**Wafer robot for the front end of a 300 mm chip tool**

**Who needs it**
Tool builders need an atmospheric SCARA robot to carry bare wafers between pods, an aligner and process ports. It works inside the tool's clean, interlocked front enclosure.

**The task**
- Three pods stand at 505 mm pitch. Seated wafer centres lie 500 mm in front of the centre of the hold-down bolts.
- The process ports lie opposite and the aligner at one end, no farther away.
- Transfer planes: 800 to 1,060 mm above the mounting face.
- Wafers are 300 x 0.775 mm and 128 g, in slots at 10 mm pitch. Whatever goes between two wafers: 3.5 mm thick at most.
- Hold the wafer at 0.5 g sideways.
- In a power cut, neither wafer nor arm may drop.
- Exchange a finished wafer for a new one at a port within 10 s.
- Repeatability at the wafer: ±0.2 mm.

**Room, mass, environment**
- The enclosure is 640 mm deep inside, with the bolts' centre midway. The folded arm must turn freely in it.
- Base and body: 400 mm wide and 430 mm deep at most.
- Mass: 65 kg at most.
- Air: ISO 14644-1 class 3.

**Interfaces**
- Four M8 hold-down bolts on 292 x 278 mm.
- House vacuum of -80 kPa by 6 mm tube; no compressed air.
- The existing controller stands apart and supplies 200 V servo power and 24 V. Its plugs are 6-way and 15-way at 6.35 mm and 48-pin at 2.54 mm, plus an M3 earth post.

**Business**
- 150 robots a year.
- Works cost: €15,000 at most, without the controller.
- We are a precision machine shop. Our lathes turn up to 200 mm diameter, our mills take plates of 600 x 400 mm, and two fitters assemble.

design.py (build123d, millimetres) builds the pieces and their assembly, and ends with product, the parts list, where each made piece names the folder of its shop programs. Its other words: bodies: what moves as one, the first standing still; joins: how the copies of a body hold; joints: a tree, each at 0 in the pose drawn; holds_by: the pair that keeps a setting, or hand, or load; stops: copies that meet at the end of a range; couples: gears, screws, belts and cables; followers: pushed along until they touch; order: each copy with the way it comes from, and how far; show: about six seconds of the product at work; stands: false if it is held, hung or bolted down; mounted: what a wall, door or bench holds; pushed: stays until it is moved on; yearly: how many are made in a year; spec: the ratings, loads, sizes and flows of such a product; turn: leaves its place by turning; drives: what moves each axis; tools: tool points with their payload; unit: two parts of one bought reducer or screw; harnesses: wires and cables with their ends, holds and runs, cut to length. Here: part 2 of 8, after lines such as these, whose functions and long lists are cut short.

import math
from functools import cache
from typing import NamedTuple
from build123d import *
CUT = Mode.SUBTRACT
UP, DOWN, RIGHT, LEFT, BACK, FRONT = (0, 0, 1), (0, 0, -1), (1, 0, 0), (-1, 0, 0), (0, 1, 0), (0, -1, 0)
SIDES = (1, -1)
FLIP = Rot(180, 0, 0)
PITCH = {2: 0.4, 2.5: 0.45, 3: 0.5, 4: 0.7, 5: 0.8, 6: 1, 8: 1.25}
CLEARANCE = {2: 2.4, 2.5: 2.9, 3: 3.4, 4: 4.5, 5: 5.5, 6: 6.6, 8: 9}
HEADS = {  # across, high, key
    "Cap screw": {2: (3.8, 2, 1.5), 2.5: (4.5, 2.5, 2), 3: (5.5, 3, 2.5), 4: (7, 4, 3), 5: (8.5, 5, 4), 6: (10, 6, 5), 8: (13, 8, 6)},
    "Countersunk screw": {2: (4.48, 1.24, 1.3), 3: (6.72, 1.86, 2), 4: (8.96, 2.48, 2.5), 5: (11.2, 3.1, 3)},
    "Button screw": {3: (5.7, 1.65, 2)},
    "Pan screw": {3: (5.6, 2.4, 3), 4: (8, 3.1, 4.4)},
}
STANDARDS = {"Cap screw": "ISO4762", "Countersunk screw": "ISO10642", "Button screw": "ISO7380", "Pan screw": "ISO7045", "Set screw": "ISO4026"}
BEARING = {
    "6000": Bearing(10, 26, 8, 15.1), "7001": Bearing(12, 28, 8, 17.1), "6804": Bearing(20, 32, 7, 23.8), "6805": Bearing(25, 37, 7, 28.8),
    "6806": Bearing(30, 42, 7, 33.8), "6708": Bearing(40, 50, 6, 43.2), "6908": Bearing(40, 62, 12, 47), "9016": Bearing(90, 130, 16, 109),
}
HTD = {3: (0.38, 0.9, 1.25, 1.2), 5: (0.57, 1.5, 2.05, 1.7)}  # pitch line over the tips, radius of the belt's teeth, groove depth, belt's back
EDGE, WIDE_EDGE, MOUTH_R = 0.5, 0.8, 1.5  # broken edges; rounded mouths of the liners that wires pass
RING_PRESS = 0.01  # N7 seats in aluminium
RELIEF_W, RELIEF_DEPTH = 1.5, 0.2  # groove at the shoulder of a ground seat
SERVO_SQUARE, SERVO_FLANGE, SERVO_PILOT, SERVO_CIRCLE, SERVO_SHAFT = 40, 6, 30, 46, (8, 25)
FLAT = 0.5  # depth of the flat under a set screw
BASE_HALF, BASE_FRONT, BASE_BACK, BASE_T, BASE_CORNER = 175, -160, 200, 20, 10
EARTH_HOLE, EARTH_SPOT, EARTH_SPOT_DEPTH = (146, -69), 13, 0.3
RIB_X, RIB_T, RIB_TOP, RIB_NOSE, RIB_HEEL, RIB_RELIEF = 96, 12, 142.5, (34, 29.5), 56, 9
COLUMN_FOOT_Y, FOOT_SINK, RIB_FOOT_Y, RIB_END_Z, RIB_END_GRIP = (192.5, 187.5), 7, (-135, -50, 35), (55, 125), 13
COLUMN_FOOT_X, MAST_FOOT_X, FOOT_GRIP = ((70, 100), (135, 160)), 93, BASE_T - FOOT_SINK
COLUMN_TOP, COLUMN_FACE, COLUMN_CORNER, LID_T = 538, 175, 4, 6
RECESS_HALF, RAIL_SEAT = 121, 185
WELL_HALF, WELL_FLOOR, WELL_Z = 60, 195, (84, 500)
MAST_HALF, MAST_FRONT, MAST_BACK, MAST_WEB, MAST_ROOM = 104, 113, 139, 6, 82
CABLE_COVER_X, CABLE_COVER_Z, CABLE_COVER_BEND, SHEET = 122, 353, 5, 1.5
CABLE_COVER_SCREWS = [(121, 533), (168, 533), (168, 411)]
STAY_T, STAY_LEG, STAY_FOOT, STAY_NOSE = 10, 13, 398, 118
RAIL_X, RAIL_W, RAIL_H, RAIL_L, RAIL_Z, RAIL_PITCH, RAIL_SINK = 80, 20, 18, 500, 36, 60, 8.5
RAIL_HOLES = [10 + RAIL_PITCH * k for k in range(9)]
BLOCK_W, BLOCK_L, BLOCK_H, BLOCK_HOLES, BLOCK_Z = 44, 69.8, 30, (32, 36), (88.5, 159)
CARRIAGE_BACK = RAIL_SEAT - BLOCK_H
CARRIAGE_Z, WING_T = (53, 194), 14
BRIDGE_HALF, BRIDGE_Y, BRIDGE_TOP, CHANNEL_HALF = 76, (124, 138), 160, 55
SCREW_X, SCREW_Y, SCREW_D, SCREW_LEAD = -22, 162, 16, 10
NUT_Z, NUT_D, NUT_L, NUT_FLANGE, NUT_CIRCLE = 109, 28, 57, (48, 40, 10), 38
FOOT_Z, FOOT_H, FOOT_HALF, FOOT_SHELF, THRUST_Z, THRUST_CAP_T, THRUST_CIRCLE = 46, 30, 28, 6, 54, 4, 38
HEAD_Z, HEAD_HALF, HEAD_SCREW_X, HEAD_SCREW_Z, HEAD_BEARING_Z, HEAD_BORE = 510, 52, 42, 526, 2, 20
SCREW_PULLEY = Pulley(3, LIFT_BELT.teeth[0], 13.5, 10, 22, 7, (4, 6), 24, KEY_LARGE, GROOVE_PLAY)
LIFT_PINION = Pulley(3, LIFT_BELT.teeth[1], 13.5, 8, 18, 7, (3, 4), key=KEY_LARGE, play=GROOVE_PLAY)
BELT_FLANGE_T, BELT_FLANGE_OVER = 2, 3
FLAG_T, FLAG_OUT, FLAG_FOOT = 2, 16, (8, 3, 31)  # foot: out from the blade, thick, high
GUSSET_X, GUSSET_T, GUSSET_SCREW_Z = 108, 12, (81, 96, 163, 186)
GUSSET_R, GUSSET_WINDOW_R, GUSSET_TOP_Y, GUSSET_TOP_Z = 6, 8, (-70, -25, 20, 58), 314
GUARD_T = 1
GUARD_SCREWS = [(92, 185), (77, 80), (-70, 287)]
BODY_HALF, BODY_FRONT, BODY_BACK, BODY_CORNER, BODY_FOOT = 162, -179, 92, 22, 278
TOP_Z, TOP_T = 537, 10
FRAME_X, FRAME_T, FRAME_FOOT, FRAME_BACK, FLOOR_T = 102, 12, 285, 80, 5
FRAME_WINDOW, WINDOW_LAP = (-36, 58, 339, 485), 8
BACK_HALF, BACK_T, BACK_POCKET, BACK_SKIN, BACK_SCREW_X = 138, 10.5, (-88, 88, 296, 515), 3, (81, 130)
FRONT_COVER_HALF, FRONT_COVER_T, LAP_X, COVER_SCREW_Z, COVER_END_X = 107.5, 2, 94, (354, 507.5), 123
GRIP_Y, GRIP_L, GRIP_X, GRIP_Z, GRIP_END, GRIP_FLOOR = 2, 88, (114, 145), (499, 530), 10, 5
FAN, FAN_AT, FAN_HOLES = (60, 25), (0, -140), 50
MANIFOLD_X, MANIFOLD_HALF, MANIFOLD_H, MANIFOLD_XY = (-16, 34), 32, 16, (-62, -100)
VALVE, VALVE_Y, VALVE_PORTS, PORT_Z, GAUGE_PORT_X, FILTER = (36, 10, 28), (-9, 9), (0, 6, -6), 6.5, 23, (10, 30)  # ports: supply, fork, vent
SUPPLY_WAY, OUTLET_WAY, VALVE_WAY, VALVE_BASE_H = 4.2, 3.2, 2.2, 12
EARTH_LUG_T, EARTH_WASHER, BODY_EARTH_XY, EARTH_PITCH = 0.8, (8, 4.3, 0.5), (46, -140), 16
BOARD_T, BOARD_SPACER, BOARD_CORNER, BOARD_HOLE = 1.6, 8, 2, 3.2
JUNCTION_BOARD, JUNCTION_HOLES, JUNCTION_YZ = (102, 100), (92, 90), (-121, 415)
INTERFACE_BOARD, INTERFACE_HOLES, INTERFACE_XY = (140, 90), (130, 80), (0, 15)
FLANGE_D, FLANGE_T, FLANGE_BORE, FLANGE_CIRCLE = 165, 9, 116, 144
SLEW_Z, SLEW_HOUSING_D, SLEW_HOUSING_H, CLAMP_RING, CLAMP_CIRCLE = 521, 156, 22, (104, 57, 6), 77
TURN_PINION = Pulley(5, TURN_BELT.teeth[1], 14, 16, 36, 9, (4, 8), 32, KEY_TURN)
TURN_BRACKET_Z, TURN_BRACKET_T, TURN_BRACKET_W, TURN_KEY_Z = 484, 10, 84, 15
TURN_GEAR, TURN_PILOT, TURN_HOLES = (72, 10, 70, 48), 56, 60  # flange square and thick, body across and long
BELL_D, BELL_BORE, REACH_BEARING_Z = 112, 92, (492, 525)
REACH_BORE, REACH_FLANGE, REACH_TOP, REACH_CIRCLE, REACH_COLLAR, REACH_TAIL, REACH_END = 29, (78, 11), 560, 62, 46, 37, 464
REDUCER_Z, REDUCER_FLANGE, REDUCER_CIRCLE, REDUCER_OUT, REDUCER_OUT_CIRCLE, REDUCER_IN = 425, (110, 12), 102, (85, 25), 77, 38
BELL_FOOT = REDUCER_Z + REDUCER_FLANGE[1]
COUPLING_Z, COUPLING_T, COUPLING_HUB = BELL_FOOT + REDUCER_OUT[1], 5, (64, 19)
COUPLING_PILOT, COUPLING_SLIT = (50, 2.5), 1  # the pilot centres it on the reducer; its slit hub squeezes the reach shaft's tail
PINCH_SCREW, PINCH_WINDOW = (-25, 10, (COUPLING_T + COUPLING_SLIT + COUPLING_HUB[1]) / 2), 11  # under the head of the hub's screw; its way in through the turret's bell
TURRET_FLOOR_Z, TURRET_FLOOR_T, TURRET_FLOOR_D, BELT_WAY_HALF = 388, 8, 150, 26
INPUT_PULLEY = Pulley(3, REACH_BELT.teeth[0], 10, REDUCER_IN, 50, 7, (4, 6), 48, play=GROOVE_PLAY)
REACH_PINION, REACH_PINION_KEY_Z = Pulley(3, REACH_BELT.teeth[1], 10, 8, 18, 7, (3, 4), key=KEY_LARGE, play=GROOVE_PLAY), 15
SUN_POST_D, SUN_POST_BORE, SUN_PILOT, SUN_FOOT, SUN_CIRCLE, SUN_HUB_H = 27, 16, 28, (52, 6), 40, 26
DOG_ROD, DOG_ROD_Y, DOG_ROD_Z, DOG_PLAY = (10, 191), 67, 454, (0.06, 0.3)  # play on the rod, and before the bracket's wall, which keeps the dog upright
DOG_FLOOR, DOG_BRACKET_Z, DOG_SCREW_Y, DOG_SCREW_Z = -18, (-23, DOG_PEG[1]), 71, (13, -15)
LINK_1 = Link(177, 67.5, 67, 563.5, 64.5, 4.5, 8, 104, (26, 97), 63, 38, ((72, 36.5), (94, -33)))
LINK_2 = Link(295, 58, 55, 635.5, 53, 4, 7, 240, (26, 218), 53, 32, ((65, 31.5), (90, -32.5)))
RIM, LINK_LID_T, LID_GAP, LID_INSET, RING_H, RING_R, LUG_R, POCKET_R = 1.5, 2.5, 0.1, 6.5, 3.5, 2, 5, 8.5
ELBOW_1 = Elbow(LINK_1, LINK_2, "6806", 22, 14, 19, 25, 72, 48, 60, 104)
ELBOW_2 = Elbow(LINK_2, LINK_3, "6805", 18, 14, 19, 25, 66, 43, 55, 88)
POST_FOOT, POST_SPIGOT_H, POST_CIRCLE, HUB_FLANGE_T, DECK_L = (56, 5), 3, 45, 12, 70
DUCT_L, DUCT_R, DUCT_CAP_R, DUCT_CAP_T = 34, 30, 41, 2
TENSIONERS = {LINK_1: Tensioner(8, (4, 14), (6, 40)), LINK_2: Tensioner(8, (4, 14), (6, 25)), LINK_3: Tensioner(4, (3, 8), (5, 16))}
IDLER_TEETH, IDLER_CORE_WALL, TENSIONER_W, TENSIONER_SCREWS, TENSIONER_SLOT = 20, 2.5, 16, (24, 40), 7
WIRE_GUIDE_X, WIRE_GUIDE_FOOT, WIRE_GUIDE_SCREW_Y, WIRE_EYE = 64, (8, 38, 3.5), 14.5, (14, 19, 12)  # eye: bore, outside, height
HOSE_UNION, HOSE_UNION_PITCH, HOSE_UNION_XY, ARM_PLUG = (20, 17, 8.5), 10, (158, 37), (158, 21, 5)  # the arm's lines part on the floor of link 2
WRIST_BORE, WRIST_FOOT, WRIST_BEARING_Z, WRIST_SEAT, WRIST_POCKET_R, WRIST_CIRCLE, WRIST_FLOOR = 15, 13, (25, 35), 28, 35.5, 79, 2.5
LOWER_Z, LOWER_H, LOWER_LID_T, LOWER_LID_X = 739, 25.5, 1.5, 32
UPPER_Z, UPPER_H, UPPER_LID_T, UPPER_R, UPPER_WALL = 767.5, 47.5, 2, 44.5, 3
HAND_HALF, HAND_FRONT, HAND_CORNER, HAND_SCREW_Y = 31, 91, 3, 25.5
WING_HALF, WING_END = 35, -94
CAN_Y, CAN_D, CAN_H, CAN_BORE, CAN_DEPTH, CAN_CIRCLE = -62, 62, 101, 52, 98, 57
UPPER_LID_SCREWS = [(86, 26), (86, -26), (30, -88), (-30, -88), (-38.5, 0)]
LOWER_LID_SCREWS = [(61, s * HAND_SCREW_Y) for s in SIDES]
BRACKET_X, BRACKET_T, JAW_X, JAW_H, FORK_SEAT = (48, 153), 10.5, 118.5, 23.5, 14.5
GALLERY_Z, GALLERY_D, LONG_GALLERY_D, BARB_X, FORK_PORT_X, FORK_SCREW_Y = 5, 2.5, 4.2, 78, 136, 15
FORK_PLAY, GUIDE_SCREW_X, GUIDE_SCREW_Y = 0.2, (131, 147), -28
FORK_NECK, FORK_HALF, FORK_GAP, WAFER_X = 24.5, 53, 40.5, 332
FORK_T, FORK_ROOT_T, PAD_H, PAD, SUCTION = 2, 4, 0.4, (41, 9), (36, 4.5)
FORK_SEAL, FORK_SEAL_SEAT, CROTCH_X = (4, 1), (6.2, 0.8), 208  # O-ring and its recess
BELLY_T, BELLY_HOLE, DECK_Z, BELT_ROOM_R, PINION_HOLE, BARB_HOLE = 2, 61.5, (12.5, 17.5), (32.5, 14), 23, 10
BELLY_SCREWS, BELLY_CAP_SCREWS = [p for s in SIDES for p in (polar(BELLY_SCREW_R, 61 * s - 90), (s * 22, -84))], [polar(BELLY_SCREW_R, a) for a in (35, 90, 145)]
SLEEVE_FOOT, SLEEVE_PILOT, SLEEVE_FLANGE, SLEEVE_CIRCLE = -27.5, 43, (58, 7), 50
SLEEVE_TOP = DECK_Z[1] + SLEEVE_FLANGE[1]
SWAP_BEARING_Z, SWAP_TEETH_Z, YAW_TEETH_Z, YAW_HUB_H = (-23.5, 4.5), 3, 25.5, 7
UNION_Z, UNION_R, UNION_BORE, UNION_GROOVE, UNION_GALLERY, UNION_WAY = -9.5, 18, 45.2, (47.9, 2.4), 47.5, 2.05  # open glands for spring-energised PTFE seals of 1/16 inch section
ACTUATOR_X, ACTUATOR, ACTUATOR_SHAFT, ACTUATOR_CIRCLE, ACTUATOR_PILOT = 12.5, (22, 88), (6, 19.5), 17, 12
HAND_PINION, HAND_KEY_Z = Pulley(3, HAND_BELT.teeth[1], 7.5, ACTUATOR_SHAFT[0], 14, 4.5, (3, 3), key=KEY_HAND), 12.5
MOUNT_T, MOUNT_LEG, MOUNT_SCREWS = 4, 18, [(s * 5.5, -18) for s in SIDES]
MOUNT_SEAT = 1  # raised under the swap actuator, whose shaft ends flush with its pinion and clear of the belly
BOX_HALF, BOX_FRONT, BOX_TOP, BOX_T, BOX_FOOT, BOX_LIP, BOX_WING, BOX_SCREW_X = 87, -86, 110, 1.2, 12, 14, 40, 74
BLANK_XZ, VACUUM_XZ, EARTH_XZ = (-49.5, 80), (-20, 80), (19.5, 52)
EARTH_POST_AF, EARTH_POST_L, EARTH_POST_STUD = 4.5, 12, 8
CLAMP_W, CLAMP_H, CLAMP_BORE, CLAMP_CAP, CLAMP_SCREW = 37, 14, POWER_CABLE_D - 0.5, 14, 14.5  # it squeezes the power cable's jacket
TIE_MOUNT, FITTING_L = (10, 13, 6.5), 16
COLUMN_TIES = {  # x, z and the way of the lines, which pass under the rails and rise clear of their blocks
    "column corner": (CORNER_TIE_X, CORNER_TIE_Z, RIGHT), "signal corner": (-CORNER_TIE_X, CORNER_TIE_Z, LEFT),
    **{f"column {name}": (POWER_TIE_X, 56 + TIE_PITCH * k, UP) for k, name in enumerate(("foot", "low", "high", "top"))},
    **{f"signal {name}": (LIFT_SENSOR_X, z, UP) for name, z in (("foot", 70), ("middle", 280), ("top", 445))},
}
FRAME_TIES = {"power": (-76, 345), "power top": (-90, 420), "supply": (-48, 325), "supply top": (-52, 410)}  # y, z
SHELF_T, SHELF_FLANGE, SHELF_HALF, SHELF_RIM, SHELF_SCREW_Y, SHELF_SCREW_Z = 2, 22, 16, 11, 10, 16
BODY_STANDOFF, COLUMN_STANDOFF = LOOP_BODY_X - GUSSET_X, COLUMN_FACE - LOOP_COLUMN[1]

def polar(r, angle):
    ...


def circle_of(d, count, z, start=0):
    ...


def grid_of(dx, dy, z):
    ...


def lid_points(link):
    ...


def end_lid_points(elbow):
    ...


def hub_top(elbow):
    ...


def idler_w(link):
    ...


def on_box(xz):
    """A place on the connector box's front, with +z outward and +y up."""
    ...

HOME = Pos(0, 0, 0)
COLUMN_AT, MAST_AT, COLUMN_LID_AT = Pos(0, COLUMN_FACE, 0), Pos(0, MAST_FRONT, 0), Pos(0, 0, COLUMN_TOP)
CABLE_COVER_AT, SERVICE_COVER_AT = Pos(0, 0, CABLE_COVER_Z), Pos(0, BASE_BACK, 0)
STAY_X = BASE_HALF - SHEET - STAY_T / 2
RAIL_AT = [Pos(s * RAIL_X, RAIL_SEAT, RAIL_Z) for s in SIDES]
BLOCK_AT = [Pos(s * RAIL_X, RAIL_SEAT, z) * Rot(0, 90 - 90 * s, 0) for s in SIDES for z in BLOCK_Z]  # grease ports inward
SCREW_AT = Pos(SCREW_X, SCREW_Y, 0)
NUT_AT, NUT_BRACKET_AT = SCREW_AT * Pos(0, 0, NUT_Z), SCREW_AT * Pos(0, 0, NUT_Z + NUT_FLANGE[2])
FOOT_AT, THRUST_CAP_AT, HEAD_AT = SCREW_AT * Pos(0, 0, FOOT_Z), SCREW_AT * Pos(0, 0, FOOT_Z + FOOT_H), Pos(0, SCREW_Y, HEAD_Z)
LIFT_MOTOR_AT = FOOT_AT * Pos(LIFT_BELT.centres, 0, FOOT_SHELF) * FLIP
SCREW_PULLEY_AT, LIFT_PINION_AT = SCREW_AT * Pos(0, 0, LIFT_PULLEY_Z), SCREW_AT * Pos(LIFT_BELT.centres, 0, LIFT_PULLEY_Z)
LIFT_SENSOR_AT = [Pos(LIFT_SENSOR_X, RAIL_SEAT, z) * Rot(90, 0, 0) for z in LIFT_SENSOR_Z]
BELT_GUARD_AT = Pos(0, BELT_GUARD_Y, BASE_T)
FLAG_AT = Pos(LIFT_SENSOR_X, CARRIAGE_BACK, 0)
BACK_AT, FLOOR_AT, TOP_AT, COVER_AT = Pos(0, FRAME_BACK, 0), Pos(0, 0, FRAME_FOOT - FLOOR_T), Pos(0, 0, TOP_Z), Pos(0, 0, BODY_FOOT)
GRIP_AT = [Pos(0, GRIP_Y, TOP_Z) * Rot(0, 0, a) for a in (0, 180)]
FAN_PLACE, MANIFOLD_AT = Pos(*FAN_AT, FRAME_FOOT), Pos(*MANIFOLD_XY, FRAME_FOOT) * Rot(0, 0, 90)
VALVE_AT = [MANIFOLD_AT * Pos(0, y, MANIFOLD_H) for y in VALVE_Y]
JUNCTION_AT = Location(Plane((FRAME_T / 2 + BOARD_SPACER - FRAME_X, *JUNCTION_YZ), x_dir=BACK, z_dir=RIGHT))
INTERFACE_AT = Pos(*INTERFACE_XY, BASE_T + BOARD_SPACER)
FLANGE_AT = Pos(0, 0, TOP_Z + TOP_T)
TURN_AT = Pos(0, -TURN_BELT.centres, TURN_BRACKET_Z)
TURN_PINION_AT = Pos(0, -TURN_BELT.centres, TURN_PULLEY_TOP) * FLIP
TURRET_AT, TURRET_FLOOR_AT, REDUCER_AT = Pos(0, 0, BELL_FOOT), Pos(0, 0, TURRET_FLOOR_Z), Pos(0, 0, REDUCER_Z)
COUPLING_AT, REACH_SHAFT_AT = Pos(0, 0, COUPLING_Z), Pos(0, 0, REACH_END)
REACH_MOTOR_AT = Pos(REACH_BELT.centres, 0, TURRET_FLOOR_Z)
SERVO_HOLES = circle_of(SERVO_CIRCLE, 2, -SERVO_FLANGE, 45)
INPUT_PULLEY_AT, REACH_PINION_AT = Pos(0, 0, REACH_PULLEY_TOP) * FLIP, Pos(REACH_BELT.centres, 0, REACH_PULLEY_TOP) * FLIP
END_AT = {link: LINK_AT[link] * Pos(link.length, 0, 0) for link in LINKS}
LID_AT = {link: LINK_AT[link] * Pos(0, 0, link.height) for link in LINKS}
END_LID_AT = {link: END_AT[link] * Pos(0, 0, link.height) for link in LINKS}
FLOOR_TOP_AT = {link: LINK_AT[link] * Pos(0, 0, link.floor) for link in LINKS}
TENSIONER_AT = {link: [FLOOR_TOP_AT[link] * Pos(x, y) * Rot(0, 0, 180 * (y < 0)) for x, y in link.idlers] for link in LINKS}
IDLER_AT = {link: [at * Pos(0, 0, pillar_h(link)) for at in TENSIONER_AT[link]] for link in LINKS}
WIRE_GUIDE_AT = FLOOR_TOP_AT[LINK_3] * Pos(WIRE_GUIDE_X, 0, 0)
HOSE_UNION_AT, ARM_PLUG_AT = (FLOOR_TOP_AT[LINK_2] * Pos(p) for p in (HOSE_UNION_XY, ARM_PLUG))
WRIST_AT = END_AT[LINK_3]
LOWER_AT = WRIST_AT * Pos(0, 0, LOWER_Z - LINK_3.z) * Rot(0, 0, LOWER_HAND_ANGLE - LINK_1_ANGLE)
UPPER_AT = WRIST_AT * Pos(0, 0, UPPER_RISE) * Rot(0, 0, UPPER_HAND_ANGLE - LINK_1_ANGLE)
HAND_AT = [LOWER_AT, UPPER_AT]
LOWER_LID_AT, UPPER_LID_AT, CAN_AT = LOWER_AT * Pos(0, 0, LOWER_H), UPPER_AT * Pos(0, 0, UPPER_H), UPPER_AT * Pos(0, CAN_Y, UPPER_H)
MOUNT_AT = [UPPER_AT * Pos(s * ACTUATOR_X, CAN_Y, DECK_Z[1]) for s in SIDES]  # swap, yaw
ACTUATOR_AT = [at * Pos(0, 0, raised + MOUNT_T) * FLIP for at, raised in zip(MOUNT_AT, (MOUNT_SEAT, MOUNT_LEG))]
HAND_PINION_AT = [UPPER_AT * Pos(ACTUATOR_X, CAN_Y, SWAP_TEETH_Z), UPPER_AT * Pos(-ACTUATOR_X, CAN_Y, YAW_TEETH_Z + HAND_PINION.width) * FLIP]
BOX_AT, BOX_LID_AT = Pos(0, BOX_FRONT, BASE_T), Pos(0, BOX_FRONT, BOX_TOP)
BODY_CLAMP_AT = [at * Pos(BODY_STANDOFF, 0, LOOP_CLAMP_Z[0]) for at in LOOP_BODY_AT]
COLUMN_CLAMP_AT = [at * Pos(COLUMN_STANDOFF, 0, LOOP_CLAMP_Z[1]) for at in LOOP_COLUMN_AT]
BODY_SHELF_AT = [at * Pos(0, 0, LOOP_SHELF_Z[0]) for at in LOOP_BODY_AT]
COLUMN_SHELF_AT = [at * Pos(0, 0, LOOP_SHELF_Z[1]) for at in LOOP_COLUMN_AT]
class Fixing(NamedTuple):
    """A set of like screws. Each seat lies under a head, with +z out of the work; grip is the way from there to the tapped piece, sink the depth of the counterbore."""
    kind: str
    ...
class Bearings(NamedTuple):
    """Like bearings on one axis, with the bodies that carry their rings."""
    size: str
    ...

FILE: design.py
class Tie(NamedTuple):
    """A screwed cable tie mount; the wires run along its x."""
    body: str
    at: Location


class Earth(NamedTuple):
    """A spot face, bare of anodising, on which a screw and a lock washer clamp one ring lug; the wire leaves along its x."""
    body: str
    face: Location

    @property
    def at(self):
        return self.face * Pos(0, 0, -EARTH_SPOT_DEPTH)


def seats(way, points, frame=HOME):
    return [frame * Location(Plane(p, z_dir=way)) for p in points]


def stacked(frame, heights):
    return [frame * Pos(0, 0, z) for z in heights]


def set_screw_z(pulley):
    return pulley.width + 1 + pulley.hub_h / 2


def set_screw(pulley, at, body):
    d, length = pulley.set_screw
    tip = pulley.bore / 2 + (pulley.key[0] - pulley.key[2] if pulley.key else -FLAT)
    return Fixing("Set screw", d, length, 0, body, seats(RIGHT, [(tip + length, 0, set_screw_z(pulley))], at))


def flange_screws(pulley, at, body):
    return Fixing("Countersunk screw", 3, 6, BELT_FLANGE_T, body, seats(DOWN, circle_of(pulley.flange_circle, 3, -BELT_FLANGE_T, 60), at))


TIES = {
    "base": Tie("frame", Pos(46, 92, BASE_T) * Rot(0, 0, 90)),
    **{name: Tie("frame", Location(Plane((x, RAIL_SEAT, z), x_dir=along, z_dir=FRONT))) for name, (x, z, along) in COLUMN_TIES.items()},
    **{name: Tie("body", Location(Plane((FRAME_X - FRAME_T / 2, *yz), x_dir=UP, z_dir=LEFT))) for name, yz in FRAME_TIES.items()},
    "floor": Tie("body", Pos(-30, 0, FRAME_FOOT)),
    "link 2": Tie("link 2", FLOOR_TOP_AT[LINK_2] * Pos(172, 7, 0)),
    "forearm": Tie("link 2", FLOOR_TOP_AT[LINK_2] * Pos(128, -18, 0)),
    "wrist": Tie("upper hand", UPPER_AT * Pos(46, -17, DECK_Z[1] + 8.5)),
    "signal base": Tie("frame", Pos(-46, 92, BASE_T) * Rot(0, 0, 90)),
    "left gauge": Tie("body", TURN_AT * Pos(-48, -35, 0) * FLIP),
    "right gauge": Tie("body", TURN_AT * Pos(48, -35, 0) * FLIP),
    **{name: Tie("body", Location(Plane((FRAME_T / 2 - FRAME_X, *FRAME_TIES[hole]), x_dir=UP, z_dir=RIGHT))) for name, hole in (("hands", "supply"), ("encoder", "power"))},
    "floor front": Tie("body", Pos(15, -55, FRAME_FOOT)),
    "coil": Tie("body", Pos(0, -24, FRAME_FOOT)),
    "turret": Tie("turret", TURRET_FLOOR_AT * Pos(0, -37, 0) * FLIP),
}
FLOOR_TIES, FLOOR_EARTHS = ("floor", "floor front", "coil"), ("reach earth", "body earth", "turn earth")
EARTHS = {
    "base earth": Earth("frame", Pos(116, 173, BASE_T) * Rot(0, 0, 205)),
    "box earth": Earth("frame", Pos(EARTH_XZ[0], -50, BASE_T) * Rot(0, 0, -90)),
    **{name: Earth("body", Pos(*BODY_EARTH_XY, FRAME_FOOT) * Pos(k * EARTH_PITCH, 0) * Rot(0, 0, 90)) for k, name in enumerate(FLOOR_EARTHS)},
    "arm earth": Earth("body", Pos(-76, 45, FRAME_FOOT) * Rot(0, 0, -90)),
    "wrist earth": Earth("upper hand", UPPER_AT * Pos(61, -20, DECK_Z[1])),
}

CAP, SUNK, BUTTON, PAN, SET = STANDARDS
FIXINGS = {
    "column foot": Fixing(CAP, 6, 25, FOOT_GRIP, "frame", seats(DOWN, [(s * x, y, FOOT_SINK) for s in SIDES for row, y in zip(COLUMN_FOOT_X, COLUMN_FOOT_Y) for x in row]), FOOT_SINK),
    "mast foot": Fixing(CAP, 6, 25, FOOT_GRIP, "frame", seats(DOWN, [(s * MAST_FOOT_X, (MAST_FRONT + MAST_BACK) / 2, FOOT_SINK) for s in SIDES]), FOOT_SINK),
    "rib foot": Fixing(CAP, 6, 25, FOOT_GRIP, "frame", seats(DOWN, [(s * RIB_X, y, FOOT_SINK) for s in SIDES for y in RIB_FOOT_Y]), FOOT_SINK),
    "rib end": Fixing(CAP, 6, 25, RIB_END_GRIP, "frame", seats(BACK, [(s * RIB_X, MAST_FRONT + RIB_END_GRIP, z) for s in SIDES for z in RIB_END_Z]), MAST_BACK - MAST_FRONT - RIB_END_GRIP),
    "rail": Fixing(CAP, 5, 16, RAIL_H - RAIL_SINK, "frame", [p for at in RAIL_AT for p in seats(FRONT, [(0, RAIL_SINK - RAIL_H, z) for z in RAIL_HOLES], at)], RAIL_SINK),
    "foot block": Fixing(CAP, 5, 30, 21, "frame", seats(FRONT, [(s * 21.5, 2, z) for s in SIDES for z in (7, 20)], FOOT_AT), 24),
    "thrust cap": Fixing(CAP, 4, 10, THRUST_CAP_T, "frame", seats(UP, circle_of(THRUST_CIRCLE, 4, THRUST_CAP_T, 45), THRUST_CAP_AT)),
    "lift motor": Fixing(CAP, 4, 16, SERVO_FLANGE + FOOT_SHELF, "frame", seats(DOWN, SERVO_HOLES, LIFT_MOTOR_AT)),
    "head back": Fixing(CAP, 5, 16, 8, "frame", seats(BACK, [(s * HEAD_SCREW_X, RAIL_SEAT + 8, HEAD_SCREW_Z) for s in SIDES]), 7),
    "head front": Fixing(SUNK, 5, 16, MAST_WEB, "frame", seats(FRONT, [(s * HEAD_SCREW_X, MAST_FRONT, HEAD_SCREW_Z) for s in SIDES])),
    "lift sensor": Fixing(CAP, 3, 8, 3, "frame", [p for at in LIFT_SENSOR_AT for p in seats(UP, [(0, s * 9.5, 3) for s in SIDES], at)]),
    "stay": Fixing(CAP, 3, 20, STAY_LEG, "frame", seats(FRONT, [(s * STAY_X, COLUMN_FACE - STAY_LEG, z) for s in SIDES for z in (425, 475)])),
    "column lid": Fixing(SUNK, 3, 12, LID_T, "frame", seats(UP, [(s * x, y, LID_T) for s in SIDES for x, y in ((88, 134), (148, 194.5), (165, 179), (STAY_X, 162), (STAY_X, 126))], COLUMN_LID_AT)),
    "box foot": Fixing(CAP, 3, 8, BOX_T, "frame", seats(UP, [(s * BOX_SCREW_X, -7, BOX_T) for s in SIDES], BOX_AT)),
    "box lid": Fixing(CAP, 3, 6, BOX_T, "frame", seats(FRONT, [(s * BOX_SCREW_X, MAST_FRONT - BOX_T, BOX_TOP + 7.5) for s in SIDES])),
    "interface board": Fixing(PAN, 3, 16, BOARD_T + BOARD_SPACER, "frame", seats(UP, grid_of(*INTERFACE_HOLES, BOARD_T), INTERFACE_AT)),
    "service cover": Fixing(BUTTON, 3, 6, SHEET, "frame", seats(BACK, [(s * (WELL_HALF + 5), 0, z) for s in SIDES for z in (45, 195, 345, 495)], SERVICE_COVER_AT)),
    "column shelf": Fixing(CAP, 4, 10, SHELF_T, "frame", [p for at in COLUMN_SHELF_AT for p in seats(RIGHT, [(SHELF_T, s * SHELF_SCREW_Y, SHELF_SCREW_Z) for s in SIDES], at)]),
    "belt guard": Fixing(CAP, 3, 8, GUARD_T, "frame", seats(UP, [(s * 30, -7, GUARD_T) for s in SIDES], BELT_GUARD_AT)),
    "panel earth": Fixing(PAN, 3, 6, 0, "frame", stacked(on_box(EARTH_XZ), (EARTH_POST_L,))),  # takes the lug of the signal cable's screen
    "screw pulley": set_screw(SCREW_PULLEY, SCREW_PULLEY_AT, "lift screw"),
    "lift belt flange": flange_screws(SCREW_PULLEY, SCREW_PULLEY_AT, "lift screw"),
    "lift pinion": set_screw(LIFT_PINION, LIFT_PINION_AT, "lift rotor"),
    "ball nut": Fixing(CAP, 5, 20, NUT_FLANGE[2], "body", seats(DOWN, circle_of(NUT_CIRCLE, 4, 0, 45), NUT_AT)),
    "nut bracket": Fixing(CAP, 5, 16, 8, "body", seats(FRONT, [(SCREW_X + s * 20, BRIDGE_Y[1] - 8, z) for s in SIDES for z in (139, 152)]), 6),
    "block": Fixing(CAP, 5, 14, 8, "body", [p for at in BLOCK_AT for p in seats(FRONT, [(x, -BLOCK_H - 8, z) for x, z, _ in grid_of(*BLOCK_HOLES, 0)], at)], 23),
    "flag": Fixing(CAP, 3, 8, FLAG_FOOT[1], "body", seats(BACK, [(-FLAG_FOOT[0] / 2, FLAG_FOOT[1], z) for z in (171, 177)], FLAG_AT)),
    "back plate": Fixing(SUNK, 5, 20, BACK_T, "body", seats(BACK, [(s * FRAME_X, BACK_T, z) for s in SIDES for z in (325, 420, 515)], BACK_AT)),
    "floor": Fixing(SUNK, 4, 12, FLOOR_T, "body", seats(DOWN, [(s * FRAME_X, y, 0) for s in SIDES for y in (-155, -45, 45)], FLOOR_AT)),
    "top plate": Fixing(SUNK, 4, 20, TOP_T, "body", seats(UP, [(s * FRAME_X, y, TOP_T) for s in SIDES for y in (-170, -94)], TOP_AT)),
    "top plate rear": Fixing(SUNK, 4, 20, TOP_T, "body", seats(UP, [(s * x, 85.5, TOP_T) for s in SIDES for x in BACK_SCREW_X], TOP_AT)),
    "front cover": Fixing(PAN, 4, 10, 2 * SHEET, "body", seats(FRONT, [(s * FRAME_X, BODY_FRONT, z) for s in SIDES for z in COVER_SCREW_Z])),
    "side cover": Fixing(PAN, 4, 10, SHEET, "body", seats(BACK, [(s * BACK_SCREW_X[1], BODY_BACK, z) for s in SIDES for z in COVER_SCREW_Z])),
    "fan": Fixing(CAP, 4, 30, FAN[1], "body", seats(UP, grid_of(FAN_HOLES, FAN_HOLES, FAN[1]), FAN_PLACE)),
    "manifold": Fixing(CAP, 4, 20, MANIFOLD_H, "body", seats(UP, [(9 + 18 * s, s * 24, MANIFOLD_H) for s in SIDES], MANIFOLD_AT)),
    "valve": Fixing(CAP, 2, 16, VALVE_BASE_H, "body", [p for at in VALVE_AT for p in seats(UP, [(s * 12, s * 2.8, VALVE_BASE_H) for s in SIDES], at)], VALVE[2] - VALVE_BASE_H),
    "junction board": Fixing(PAN, 3, 16, BOARD_T + BOARD_SPACER, "body", seats(UP, grid_of(*JUNCTION_HOLES, BOARD_T), JUNCTION_AT)),
    "slew housing": Fixing(SUNK, 4, 20, TOP_T, "body", seats(UP, circle_of(FLANGE_CIRCLE, 8, TOP_T, 22.5), TOP_AT)),  # under the flange
    "flange": Fixing(SUNK, 4, 30, FLANGE_T + TOP_T, "body", seats(UP, circle_of(FLANGE_CIRCLE, 8, FLANGE_T), FLANGE_AT)),
    "turn actuator": Fixing(CAP, 5, 20, TURN_GEAR[1], "body", seats(DOWN, grid_of(TURN_HOLES, TURN_HOLES, -TURN_GEAR[1]), TURN_AT)),
    "turn pinion": set_screw(TURN_PINION, TURN_PINION_AT, "turn rotor"),
    "turn belt flange": flange_screws(TURN_PINION, TURN_PINION_AT, "turn rotor"),
    "clamp ring": Fixing(SUNK, 4, 16, CLAMP_RING[2], "turret", seats(UP, circle_of(CLAMP_CIRCLE, 8, CLAMP_RING[2], 20), TOP_AT)),
    "turret floor": Fixing(CAP, 4, 60, BELL_FOOT - TURRET_FLOOR_Z, "turret", seats(DOWN, circle_of(REDUCER_CIRCLE, 8, 0)[1:], TURRET_FLOOR_AT)),
    "reach motor": Fixing(CAP, 4, 18, SERVO_FLANGE + TURRET_FLOOR_T, "turret", seats(DOWN, SERVO_HOLES, REACH_MOTOR_AT)),
    "sun post": Fixing(CAP, 4, 14, SUN_FOOT[1], "turret", seats(DOWN, circle_of(SUN_CIRCLE, 6, -SUN_FOOT[1], 30), TURRET_FLOOR_AT)),
    "input pulley": set_screw(INPUT_PULLEY, INPUT_PULLEY_AT, "reach input"),
    "reach belt flange": flange_screws(INPUT_PULLEY, INPUT_PULLEY_AT, "reach input"),
    "reach pinion": set_screw(REACH_PINION, REACH_PINION_AT, "reach rotor"),
    "coupling": Fixing(CAP, 4, 12, COUPLING_T, "link 1", seats(UP, circle_of(REDUCER_OUT_CIRCLE, 8, COUPLING_T, 22.5), COUPLING_AT)),
    "coupling hub": Fixing(CAP, 6, 25, PINCH_SCREW[1] + COUPLING_SLIT / 2, "link 1", seats(BACK, [PINCH_SCREW], COUPLING_AT), 16),
    "link 1": Fixing(CAP, 5, 16, 6, "link 1", seats(UP, circle_of(REACH_CIRCLE, 8, REACH_TOP + 6)), 6),
    "hose union": Fixing(CAP, 3, 12, HOSE_UNION[2], "link 2", seats(UP, [(s * 5, 0, HOSE_UNION[2]) for s in SIDES], HOSE_UNION_AT)),
    "wrist bearing lid": Fixing(CAP, 3, 30, WRIST_SEAT - 4, "link 3", seats(DOWN, [(*polar(WRIST_CIRCLE / 2, a), 4) for a in (-96, -48, 0, 48, 96)], WRIST_AT), 4),
    "wire guide": Fixing(SUNK, 3, 8, WIRE_GUIDE_FOOT[2], "link 3", seats(UP, [(0, s * WIRE_GUIDE_SCREW_Y, WIRE_GUIDE_FOOT[2]) for s in SIDES], WIRE_GUIDE_AT)),
    "sleeve": Fixing(SUNK, 3, 12, SLEEVE_FLANGE[1], "upper hand", seats(UP, circle_of(SLEEVE_CIRCLE, 6, SLEEVE_TOP, 30), UPPER_AT)),
    "sleeve plug": Fixing(SET, 2.5, 3, 0, "upper hand", seats(UP, [(UNION_R, 0, SLEEVE_TOP)], UPPER_AT)),
    "belly": Fixing(SUNK, 3, 6, BELLY_T, "upper hand", seats(DOWN, [(*p, 0) for p in BELLY_SCREWS], UPPER_AT)),
    "belly cap": Fixing(SUNK, 3, 6, BELLY_T, "upper hand", seats(DOWN, [(*p, 0) for p in BELLY_CAP_SCREWS], UPPER_AT)),
    "swap actuator": Fixing(CAP, 2, 6, 2, "upper hand", seats(UP, circle_of(ACTUATOR_CIRCLE, 3, 2, 30), ACTUATOR_AT[0]), 2 + MOUNT_SEAT),
    "yaw actuator": Fixing(CAP, 2, 6, 2, "upper hand", seats(UP, circle_of(ACTUATOR_CIRCLE, 3, 2, 30), ACTUATOR_AT[1]), 2),
    "swap mount": Fixing(CAP, 3, 8, MOUNT_T, "upper hand", seats(UP, [(*p, MOUNT_T) for p in MOUNT_SCREWS], MOUNT_AT[0])),
    "yaw mount": Fixing(CAP, 3, 30, MOUNT_T + MOUNT_LEG, "upper hand", seats(UP, [(*p, MOUNT_T + MOUNT_LEG) for p in MOUNT_SCREWS], MOUNT_AT[1])),
    "swap pinion": set_screw(HAND_PINION, HAND_PINION_AT[0], "swap rotor"),
    "yaw pinion": set_screw(HAND_PINION, HAND_PINION_AT[1], "yaw rotor"),
    "can": Fixing(CAP, 2.5, 6, UPPER_LID_T, "upper hand", seats(DOWN, circle_of(CAN_CIRCLE, 3, -UPPER_LID_T, 90), CAN_AT)),
    "upper lid": Fixing(BUTTON, 3, 8, UPPER_LID_T, "upper hand", seats(UP, [(*p, 0) for p in UPPER_LID_SCREWS], UPPER_LID_AT)),
    "port plug": Fixing(SET, 5, 5, 0, "lower hand", seats(RIGHT, [(HAND_FRONT, 0, UPPER_Z - LOWER_Z + UNION_Z)], LOWER_AT)),  # shuts the drill's way to the vacuum port
    "lower lid": Fixing(BUTTON, 3, 8, LOWER_LID_T, "lower hand", seats(UP, [(*p, 0) for p in LOWER_LID_SCREWS], LOWER_LID_AT)),
}

for k, (side, s) in enumerate(zip(("right", "left"), SIDES)):
    out = (s, 0, 0)
    FIXINGS |= {
        f"{side} cable cover": Fixing(PAN, 3, 6, SHEET, "frame", seats(out, [(s * BASE_HALF, y, z) for y, z in CABLE_COVER_SCREWS])),
        f"{side} gusset arm": Fixing(CAP, 6, 18, 5.5, "body", seats(out, [(s * (GUSSET_X + 5.5), CARRIAGE_BACK - WING_T / 2, z) for z in GUSSET_SCREW_Z]), 6.5),
        f"{side} gusset top": Fixing(CAP, 6, 22, GUSSET_T, "body", seats(out, [(s * (GUSSET_X + GUSSET_T), y, GUSSET_TOP_Z) for y in GUSSET_TOP_Y])),
        f"{side} guard": Fixing(CAP, 4, 10, GUARD_T, "body", seats(out, [(s * (GUSSET_X + GUSSET_T + GUARD_T), y, z) for y, z in GUARD_SCREWS])),
        f"{side} window": Fixing(BUTTON, 3, 6, GUARD_T, "body", seats(out, [(s * (GUSSET_X + GUARD_T), y, z) for y in (FRAME_WINDOW[0] - 3, FRAME_WINDOW[1] + 3) for z in FRAME_WINDOW[2:]])),
        f"{side} grip": Fixing(CAP, 4, 20, FRAME_T, "body", seats(LEFT, [(GUSSET_X - FRAME_T, j * (GRIP_L + GRIP_END) / 2, z) for j in SIDES for z in (-10, -34)], GRIP_AT[k])),
        f"{side} turn bracket": Fixing(CAP, 5, 20, FRAME_T, "body", seats(out, [(s * GUSSET_X, j * 30, TURN_BRACKET_T / 2) for j in SIDES], TURN_AT)),
        f"{side} dog bracket": Fixing(CAP, 5, 20, FRAME_T, "body", seats(out, [(s * GUSSET_X, DOG_SCREW_Y, DOG_ROD_Z + z) for z in DOG_SCREW_Z])),
        f"{side} body clamp": Fixing(CAP, 3, 50, BODY_STANDOFF + CLAMP_CAP, "body", seats(RIGHT, [(CLAMP_CAP, j * CLAMP_SCREW, 0) for j in SIDES], BODY_CLAMP_AT[k])),
        f"{side} column clamp": Fixing(CAP, 3, 40, COLUMN_STANDOFF + CLAMP_CAP, "frame", seats(RIGHT, [(CLAMP_CAP, j * CLAMP_SCREW, 0) for j in SIDES], COLUMN_CLAMP_AT[k])),
        f"{side} body shelf": Fixing(CAP, 4, 10, SHELF_T, "body", seats(RIGHT, [(SHELF_T, j * SHELF_SCREW_Y, SHELF_SCREW_Z) for j in SIDES], BODY_SHELF_AT[k])),
    }
for n, (link, (foot_t, screw, axle)) in enumerate(TENSIONERS.items(), 1):
    FIXINGS |= {
        f"lid {n}": Fixing(BUTTON, 3, 8, LINK_LID_T, f"link {n}", seats(UP, [(*p, 0) for p in lid_points(link)], LID_AT[link])),
        f"tensioner {n}": Fixing(CAP, *screw, foot_t, f"link {n}", [p for at in TENSIONER_AT[link] for p in seats(UP, [(0, -y, foot_t) for y in TENSIONER_SCREWS], at)]),
        f"idler {n}": Fixing(CAP, *axle, idler_w(link), f"link {n}", [at * Pos(0, 0, idler_w(link)) for at in IDLER_AT[link]]),
    }
for n, elbow in enumerate((ELBOW_1, ELBOW_2), 1):
    FIXINGS |= {
        f"post {n}": Fixing(SUNK, 4, 10, elbow.deck - elbow.duct_top, f"link {n}", seats(DOWN, circle_of(POST_CIRCLE, 6, elbow.duct_top, 30), END_AT[elbow.link])),
        f"duct cap {n}": Fixing(SUNK, 3, 6, DUCT_CAP_T, f"link {n}", seats(DOWN, [(x, s * (DUCT_R + DUCT_CAP_R) / 2, 0) for x in (0, -DUCT_L) for s in SIDES], END_AT[elbow.link])),
        f"end lid {n}": Fixing(SUNK, 3, 12, LINK_LID_T + RING_H, f"link {n}", seats(UP, [(*p, RING_H) for p in end_lid_points(elbow)], END_LID_AT[elbow.link])),
        f"link {n + 1}": Fixing(SUNK, 4, 14, elbow.upper.floor, f"link {n + 1}", seats(UP, circle_of(elbow.bolt_circle, 6, 0, 30), FLOOR_TOP_AT[elbow.upper])),
    }
for hand, at in zip(("lower", "upper"), HAND_AT):
    FIXINGS |= {
        f"{hand} bracket": Fixing(CAP, 3, 12, BRACKET_T - 3.5, f"{hand} hand", seats(DOWN, [(x, s * HAND_SCREW_Y, 3.5) for x in (54, 80) for s in SIDES], at), 3.5),
        f"{hand} fork": Fixing(SUNK, 3, 16, JAW_H - FORK_SEAT, f"{hand} hand", seats(UP, [(FORK_PORT_X, s * FORK_SCREW_Y, JAW_H) for s in SIDES], at)),
        f"{hand} guide": Fixing(SUNK, 2, 14, JAW_H - FORK_SEAT, f"{hand} hand", seats(UP, [(x, GUIDE_SCREW_Y, JAW_H) for x in GUIDE_SCREW_X], at)),
        f"{hand} plug": Fixing(SET, 5, 5, 0, f"{hand} hand", seats(RIGHT, [(BRACKET_X[1], 0, GALLERY_Z)], at)),
    }
FIXINGS |= {f"{name} tie": Fixing(SUNK, 3, 6, 2.5, tie.body, seats(UP, [(0, 0, 2.5)], tie.at), TIE_MOUNT[2] - 2.5) for name, tie in TIES.items()}
FIXINGS |= {name: Fixing(PAN, 4, 6, EARTH_LUG_T + EARTH_WASHER[2], earth.body, stacked(earth.at, [EARTH_LUG_T + EARTH_WASHER[2]])) for name, earth in EARTHS.items()}

BEARINGS = {
    "thrust": Bearings("7001", "lift screw", "frame", stacked(SCREW_AT, (THRUST_Z, THRUST_Z + BEARING["7001"].width))),
    "screw top": Bearings("6000", "lift screw", "frame", stacked(SCREW_AT, (HEAD_Z + HEAD_BEARING_Z,))),
    "slew": Bearings("9016", "turret", "body", stacked(HOME, (SLEW_Z,))),
    "reach": Bearings("6908", "link 1", "turret", stacked(HOME, REACH_BEARING_Z)),
    "sun": Bearings("6805", "turret", "link 1", stacked(FLOOR_TOP_AT[LINK_1], (-BEARING["6805"].width,))),
    "elbow 1": Bearings("6806", "link 1", "link 2", stacked(END_AT[LINK_1], (ELBOW_1.hub_foot, hub_top(ELBOW_1) - BEARING["6806"].width))),
    "elbow 2": Bearings("6805", "link 2", "link 3", stacked(END_AT[LINK_2], (ELBOW_2.hub_foot, hub_top(ELBOW_2) - BEARING["6805"].width))),
    "wrist": Bearings("6805", "wrist shaft", "link 3", stacked(WRIST_AT, WRIST_BEARING_Z)),
    "yaw": Bearings("6804", "wrist shaft", "upper hand", stacked(UPPER_AT, (SLEEVE_FOOT, SLEEVE_TOP - BEARING["6804"].width))),
    "swap": Bearings("6708", "upper hand", "lower hand", stacked(UPPER_AT, SWAP_BEARING_Z)),
}


# Features that many pieces share; each works on the part that is being built


def block(x0, x1, y0, y1, z0, z1, mode=Mode.ADD):
    with Locations(((x0 + x1) / 2, (y0 + y1) / 2, (z0 + z1) / 2)):
        Box(abs(x1 - x0), abs(y1 - y0), abs(z1 - z0), mode=mode)


def disc(d, z0, z1, mode=Mode.ADD, at=HOME):
    with Locations(at * Pos(0, 0, (z0 + z1) / 2)):
        Cylinder(d / 2, abs(z1 - z0), mode=mode)


def bore(d, z0, z1, at=HOME):
    disc(d, z0, z1, CUT, at)


def drill(d, start, way, depth):
    bore(d, 0, depth, Location(Plane(start, z_dir=way)))


def pad(sketch, z0, z1, mode=Mode.ADD, plane=Plane.XY):
    """Extrudes a sketch between two heights over a plane."""
    extrude(plane.offset(z0).location * sketch, z1 - z0, dir=plane.z_dir, mode=mode)


def pocket(sketch, z0, z1, plane=Plane.XY):
    pad(sketch, z0, z1, CUT, plane)


def turned(start, *steps, mode=Mode.ADD):
    """Revolves a stepped round about z: from start, each step is (diameter, the height at which it ends)."""
    points, z = [(0, start)], start
    for d, end in steps:
        points += [(d / 2, z), (d / 2, end)]
        z = end
    revolve(Plane.XZ.location * outline(points + [(0, z)]), Axis.Z, mode=mode)


def break_edges(part, *levels, size=EDGE):
    """Chamfers the outer rim of the level faces at these heights."""
    faces = [f for f in part.faces().filter_by(Plane.XY) if any(abs(f.center().Z - z) < 1e-4 for z in levels)]
    chamfer([e for f in faces for e in f.outer_wire().edges()], size)


def lead_in(part, *rims, size=EDGE):
    """Chamfers the round edges (diameter, height) at which a bore or a spigot starts."""
    rounds = part.edges().filter_by(GeomType.CIRCLE)
    chamfer([e for e in rounds if any(abs(2 * e.radius - d) < 1e-3 and abs(e.arc_center.Z - z) < 1e-3 for d, z in rims)], size)


def wire_bore(part, d):
    """Bores a hollow shaft through, with a lead-in for the liner in each mouth."""
    bounds = part.part.bounding_box()
    bore(d, bounds.min.Z, bounds.max.Z)
    levels = part.edges().filter_by(GeomType.CIRCLE).group_by(Axis.Z)
    chamfer([rims.sort_by(SortBy.RADIUS)[0] for rims in (levels[0], levels[-1])], EDGE)


def ring_groove(inside, outside, z0, z1):
    revolve(Plane.XZ.location * rectangle(inside / 2, outside / 2, z0, z1), Axis.Z, mode=CUT)


def relieve(*journals):
    """Grooves into which the grinding wheel runs out."""
    for j in journals:
        ring_groove(j.d - 2 * RELIEF_DEPTH, j.d, *sorted((j.relief, j.shoulder)))


def abutment(size):
    """A shoulder that bears on the inner ring only."""
    return round(BEARING[size].ring - 0.3, 1)


def pressed_seat(size):
    return round(BEARING[size].outside - RING_PRESS, 2)


def clear_holes(at, *names, slot=(0, 0)):
    """Clearance holes for these fixings in the piece that stands at this place; slot: extra length and its way."""
    for f in (FIXINGS[name] for name in names):
        across, high, _ = HEADS[f.kind][f.d]
        local = [at.inverse() * seat for seat in f.seats]
        with Locations(*local):
            if not slot[0]:
                Cylinder(CLEARANCE[f.d] / 2, f.grip, align=(Align.CENTER, Align.CENTER, Align.MAX), mode=CUT)
            if f.kind == SUNK:
                Cone(f.d / 2, across / 2, high, align=(Align.CENTER, Align.CENTER, Align.MAX), mode=CUT)
            if f.sink:
                Cylinder(across / 2 + (0.5 if f.d > 2 else 0.2), f.sink, align=(Align.CENTER, Align.CENTER, Align.MIN), mode=CUT)
        for seat in local if slot[0] else ():
            pocket(oblong(slot[0] + CLEARANCE[f.d], CLEARANCE[f.d]), -f.grip, 0, Plane(seat.position, x_dir=slot[1], z_dir=seat.z_axis.direction))


def tap(d, depth, *mouths):
    """Threads at their major diameter, with the tap drill two pitches deeper."""
    with Locations(*mouths):
        Cylinder(d / 2, depth, align=(Align.CENTER, Align.CENTER, Align.MAX), mode=CUT)
        Cylinder((d - PITCH[d]) / 2, depth + 2 * PITCH[d], align=(Align.CENTER, Align.CENTER, Align.MAX), mode=CUT)


def thread_depth(f):
    return math.ceil(2 * (f.length - f.grip + 1.5 * PITCH[f.d])) / 2


def mouths(at, name):
    return [at.inverse() * seat * Pos(0, 0, -FIXINGS[name].grip) for seat in FIXINGS[name].seats]


def tapped_holes(at, *names):
    for name in names:
        tap(FIXINGS[name].d, thread_depth(FIXINGS[name]), *mouths(at, name))


def earth_spots(at, depth, *names):
    for name in names:
        bore(EARTH_SPOT, 0, EARTH_SPOT_DEPTH, at.inverse() * EARTHS[name].at)
        tap(FIXINGS[name].d, depth, *mouths(at, name))


def key_seat(key, d, z):
    """DIN 6885 seat on the +x side of a shaft."""
    pocket(oblong(key[1], key[0], (0, z), 90), d / 2 - key[2], d / 2, Plane.YZ)


def keyway_top(key, d):
    return d / 2 - key[2] + key[0] + 0.2


def keyway(key, d, z0, z1):
    block(0, keyway_top(key, d), -key[0] / 2, key[0] / 2, z0, z1, CUT)


def shaft_flat(d, z0, z1):
    block(d / 2 - FLAT, d / 2, -d / 2, d / 2, z0, z1, CUT)


def tip_d(pitch, teeth):
    return round(pitch * teeth / math.pi - 2 * HTD[pitch][0], 2)


def cut_teeth(pitch, teeth, z0, z1, play=0):
    _, groove, depth, _ = HTD[pitch]
    with BuildSketch(mode=Mode.PRIVATE) as grooves:
        with PolarLocations(tip_d(pitch, teeth) / 2, teeth, 180 / teeth):
            SlotOverall(2 * depth, 2 * (groove + play))
    pocket(grooves.sketch, z0, z1)


# Sketches


def outline(points, radius=0):
    with BuildSketch() as sketch:
        with BuildLine():
            Polyline(*points, close=True)
        make_face()
        if radius:
            fillet(sketch.vertices(), radius)
    return sketch.sketch


def rectangle(x0, x1, y0, y1, radius=0):
    return outline([(x0, y0), (x1, y0), (x1, y1), (x0, y1)], radius)


def centred(width, height, radius=0, at=(0, 0)):
    return rectangle(at[0] - width / 2, at[0] + width / 2, at[1] - height / 2, at[1] + height / 2, radius)


def oblong(length, width, at=(0, 0), angle=0):
    with BuildSketch() as sketch, Locations(at):
        SlotOverall(length, width, rotation=angle)
    return sketch.sketch


def hexagon(across_flats):
    with BuildSketch() as sketch:
        RegularPolygon(across_flats / 2, 6, major_radius=False)
    return sketch.sketch


def corners(sketch, hollow=False):
    """The vertices at which the outline has an outside corner, or an inside one."""
    found = []
    for face in sketch.faces():
        for vertex in face.vertices():
            p = Vector(vertex)
            ways = [e.tangent_at(t) * (1 - 2 * t) for e in face.edges() for t in (0, 1) if (e.position_at(t) - p).length < 1e-4]
            middle = ways[0] + ways[-1]
            if middle.length > 0.05 and face.is_inside(p + middle.normalized() * 0.05) != hollow:
                found.append(vertex)
    return found


def spans(wheels):
    """The straight runs of a band that passes anticlockwise round wheels (x, y, radius)."""
    runs = []
    for (x0, y0, r0), (x1, y1, r1) in zip(wheels, wheels[1:] + wheels[:1]):
        angle = math.atan2(y1 - y0, x1 - x0) - math.acos((r0 - r1) / math.hypot(x1 - x0, y1 - y0))
        out = Vector(math.cos(angle), math.sin(angle))
        runs.append((Vector(x0, y0) + out * r0, Vector(x1, y1) + out * r1))
    return runs


def wrapped(*wheels):
    runs = spans(list(wheels))
    with BuildSketch() as sketch:
        with BuildLine():
            for (start, end), (following, _) in zip(runs, runs[1:] + runs[:1]):
                Line(start, end)
                TangentArc(end, following, tangent=end - start)
        make_face()
    return sketch.sketch


def folded(points, t, radius):
    """The section of a bent sheet: points run along one face with the metal on their left; radius is the bends' inside one."""
    path = [Vector(p) for p in points]
    lefts = [(b - a).normalized().rotate(Axis.Z, 90) for a, b in zip(path, path[1:])]
    other = [path[0] + lefts[0] * t, *(p + (a + b) * t for p, a, b in zip(path[1:], lefts, lefts[1:])), path[-1] + lefts[-1] * t]
    with BuildSketch() as sketch:
        add(outline(path + other[::-1]))
        for p, q, a, b in zip(path[1:], other[1:], lefts, lefts[1:]):
            for corner, r in zip((q, p) if a.cross(b).Z > 0 else (p, q), (radius, radius + t)):
                fillet(sketch.vertices().sort_by_distance(corner)[0], r)
    return sketch.sketch


def arched(arc, back):
    with BuildSketch() as sketch:
        with BuildLine():
            ThreePointArc(*arc)
            Polyline(arc[-1], *back, arc[0])
        make_face()
    return sketch.sketch


def link_outline(link, inset=0, x=0):
    return wrapped((x, 0, link.near_r - inset), (x + link.length, 0, link.far_r - inset))


def link_room(link, lugs, short=0, end_r=0):
    """The inside of a link, with a lug for each screw. It may end short of the far joint, or in a round room about it."""
    with BuildSketch() as sketch:
        add(link_outline(link, link.wall))
        if short:
            add(rectangle(link.length - short, 2 * link.length, -link.near_r, link.near_r), mode=CUT)
        if end_r:
            add(wrapped((link.length / 2, 0, end_r), (link.length, 0, end_r)))
        for x, y in lugs:
            out = Vector(x - link.length, y) if x > link.seam else Vector(0, y)
            add(wrapped((x, y, LUG_R), (x + 20 * out.normalized().X, y + 20 * out.normalized().Y, LUG_R + 4)), mode=CUT)
        offset(amount=-POCKET_R)
        offset(amount=POCKET_R)
    return sketch.sketch


def wrist_outline(inset=0, front=HAND_FRONT, radius=HAND_CORNER):
    with BuildSketch() as sketch:
        Circle(UPPER_R - inset)
        add(rectangle(0, front - inset, inset - HAND_HALF, HAND_HALF - inset))
        add(rectangle(inset - WING_HALF, WING_HALF - inset, WING_END + inset, 0))
        fillet(corners(sketch), radius)
        fillet(corners(sketch, hollow=True), 5.5)  # room for a cutter of this length
    return sketch.sketch


def wrist_room(*bosses):
    with BuildSketch() as sketch:
        add(wrist_outline(UPPER_WALL, radius=1))
        for boss in bosses:
            add(boss, mode=CUT)
        with Locations(*UPPER_LID_SCREWS):
            Circle(4, mode=CUT)
        offset(amount=-3.5)
        offset(amount=3.5)
    return sketch.sketch


def hand_outline(start):
    """The square nose of a hand, from start to its rounded front corners."""
    with BuildSketch() as sketch:
        add(rectangle(start, HAND_FRONT, -HAND_HALF, HAND_HALF))
        fillet(sketch.vertices().group_by(Axis.X)[-1], HAND_CORNER)
    return sketch.sketch


PRONG_Y, PRONG_R = (FORK_HALF + FORK_GAP) / 2, (FORK_HALF - FORK_GAP) / 2
SUCTION_PORT_X = WAFER_X - (SUCTION[0] - SUCTION[1]) / 2


def fork_channel(width):
    """The Y from the fork's root to both suction slots."""
    r, crotch = width / 2, (CROTCH_X, 0)
    with BuildSketch() as sketch:
        for end in ((FORK_PORT_X, 0), (SUCTION_PORT_X, PRONG_Y), (SUCTION_PORT_X, -PRONG_Y)):
            add(wrapped((*crotch, r), (*end, r)))
        fillet(corners(sketch, hollow=True), 1.5)
    return sketch.sketch
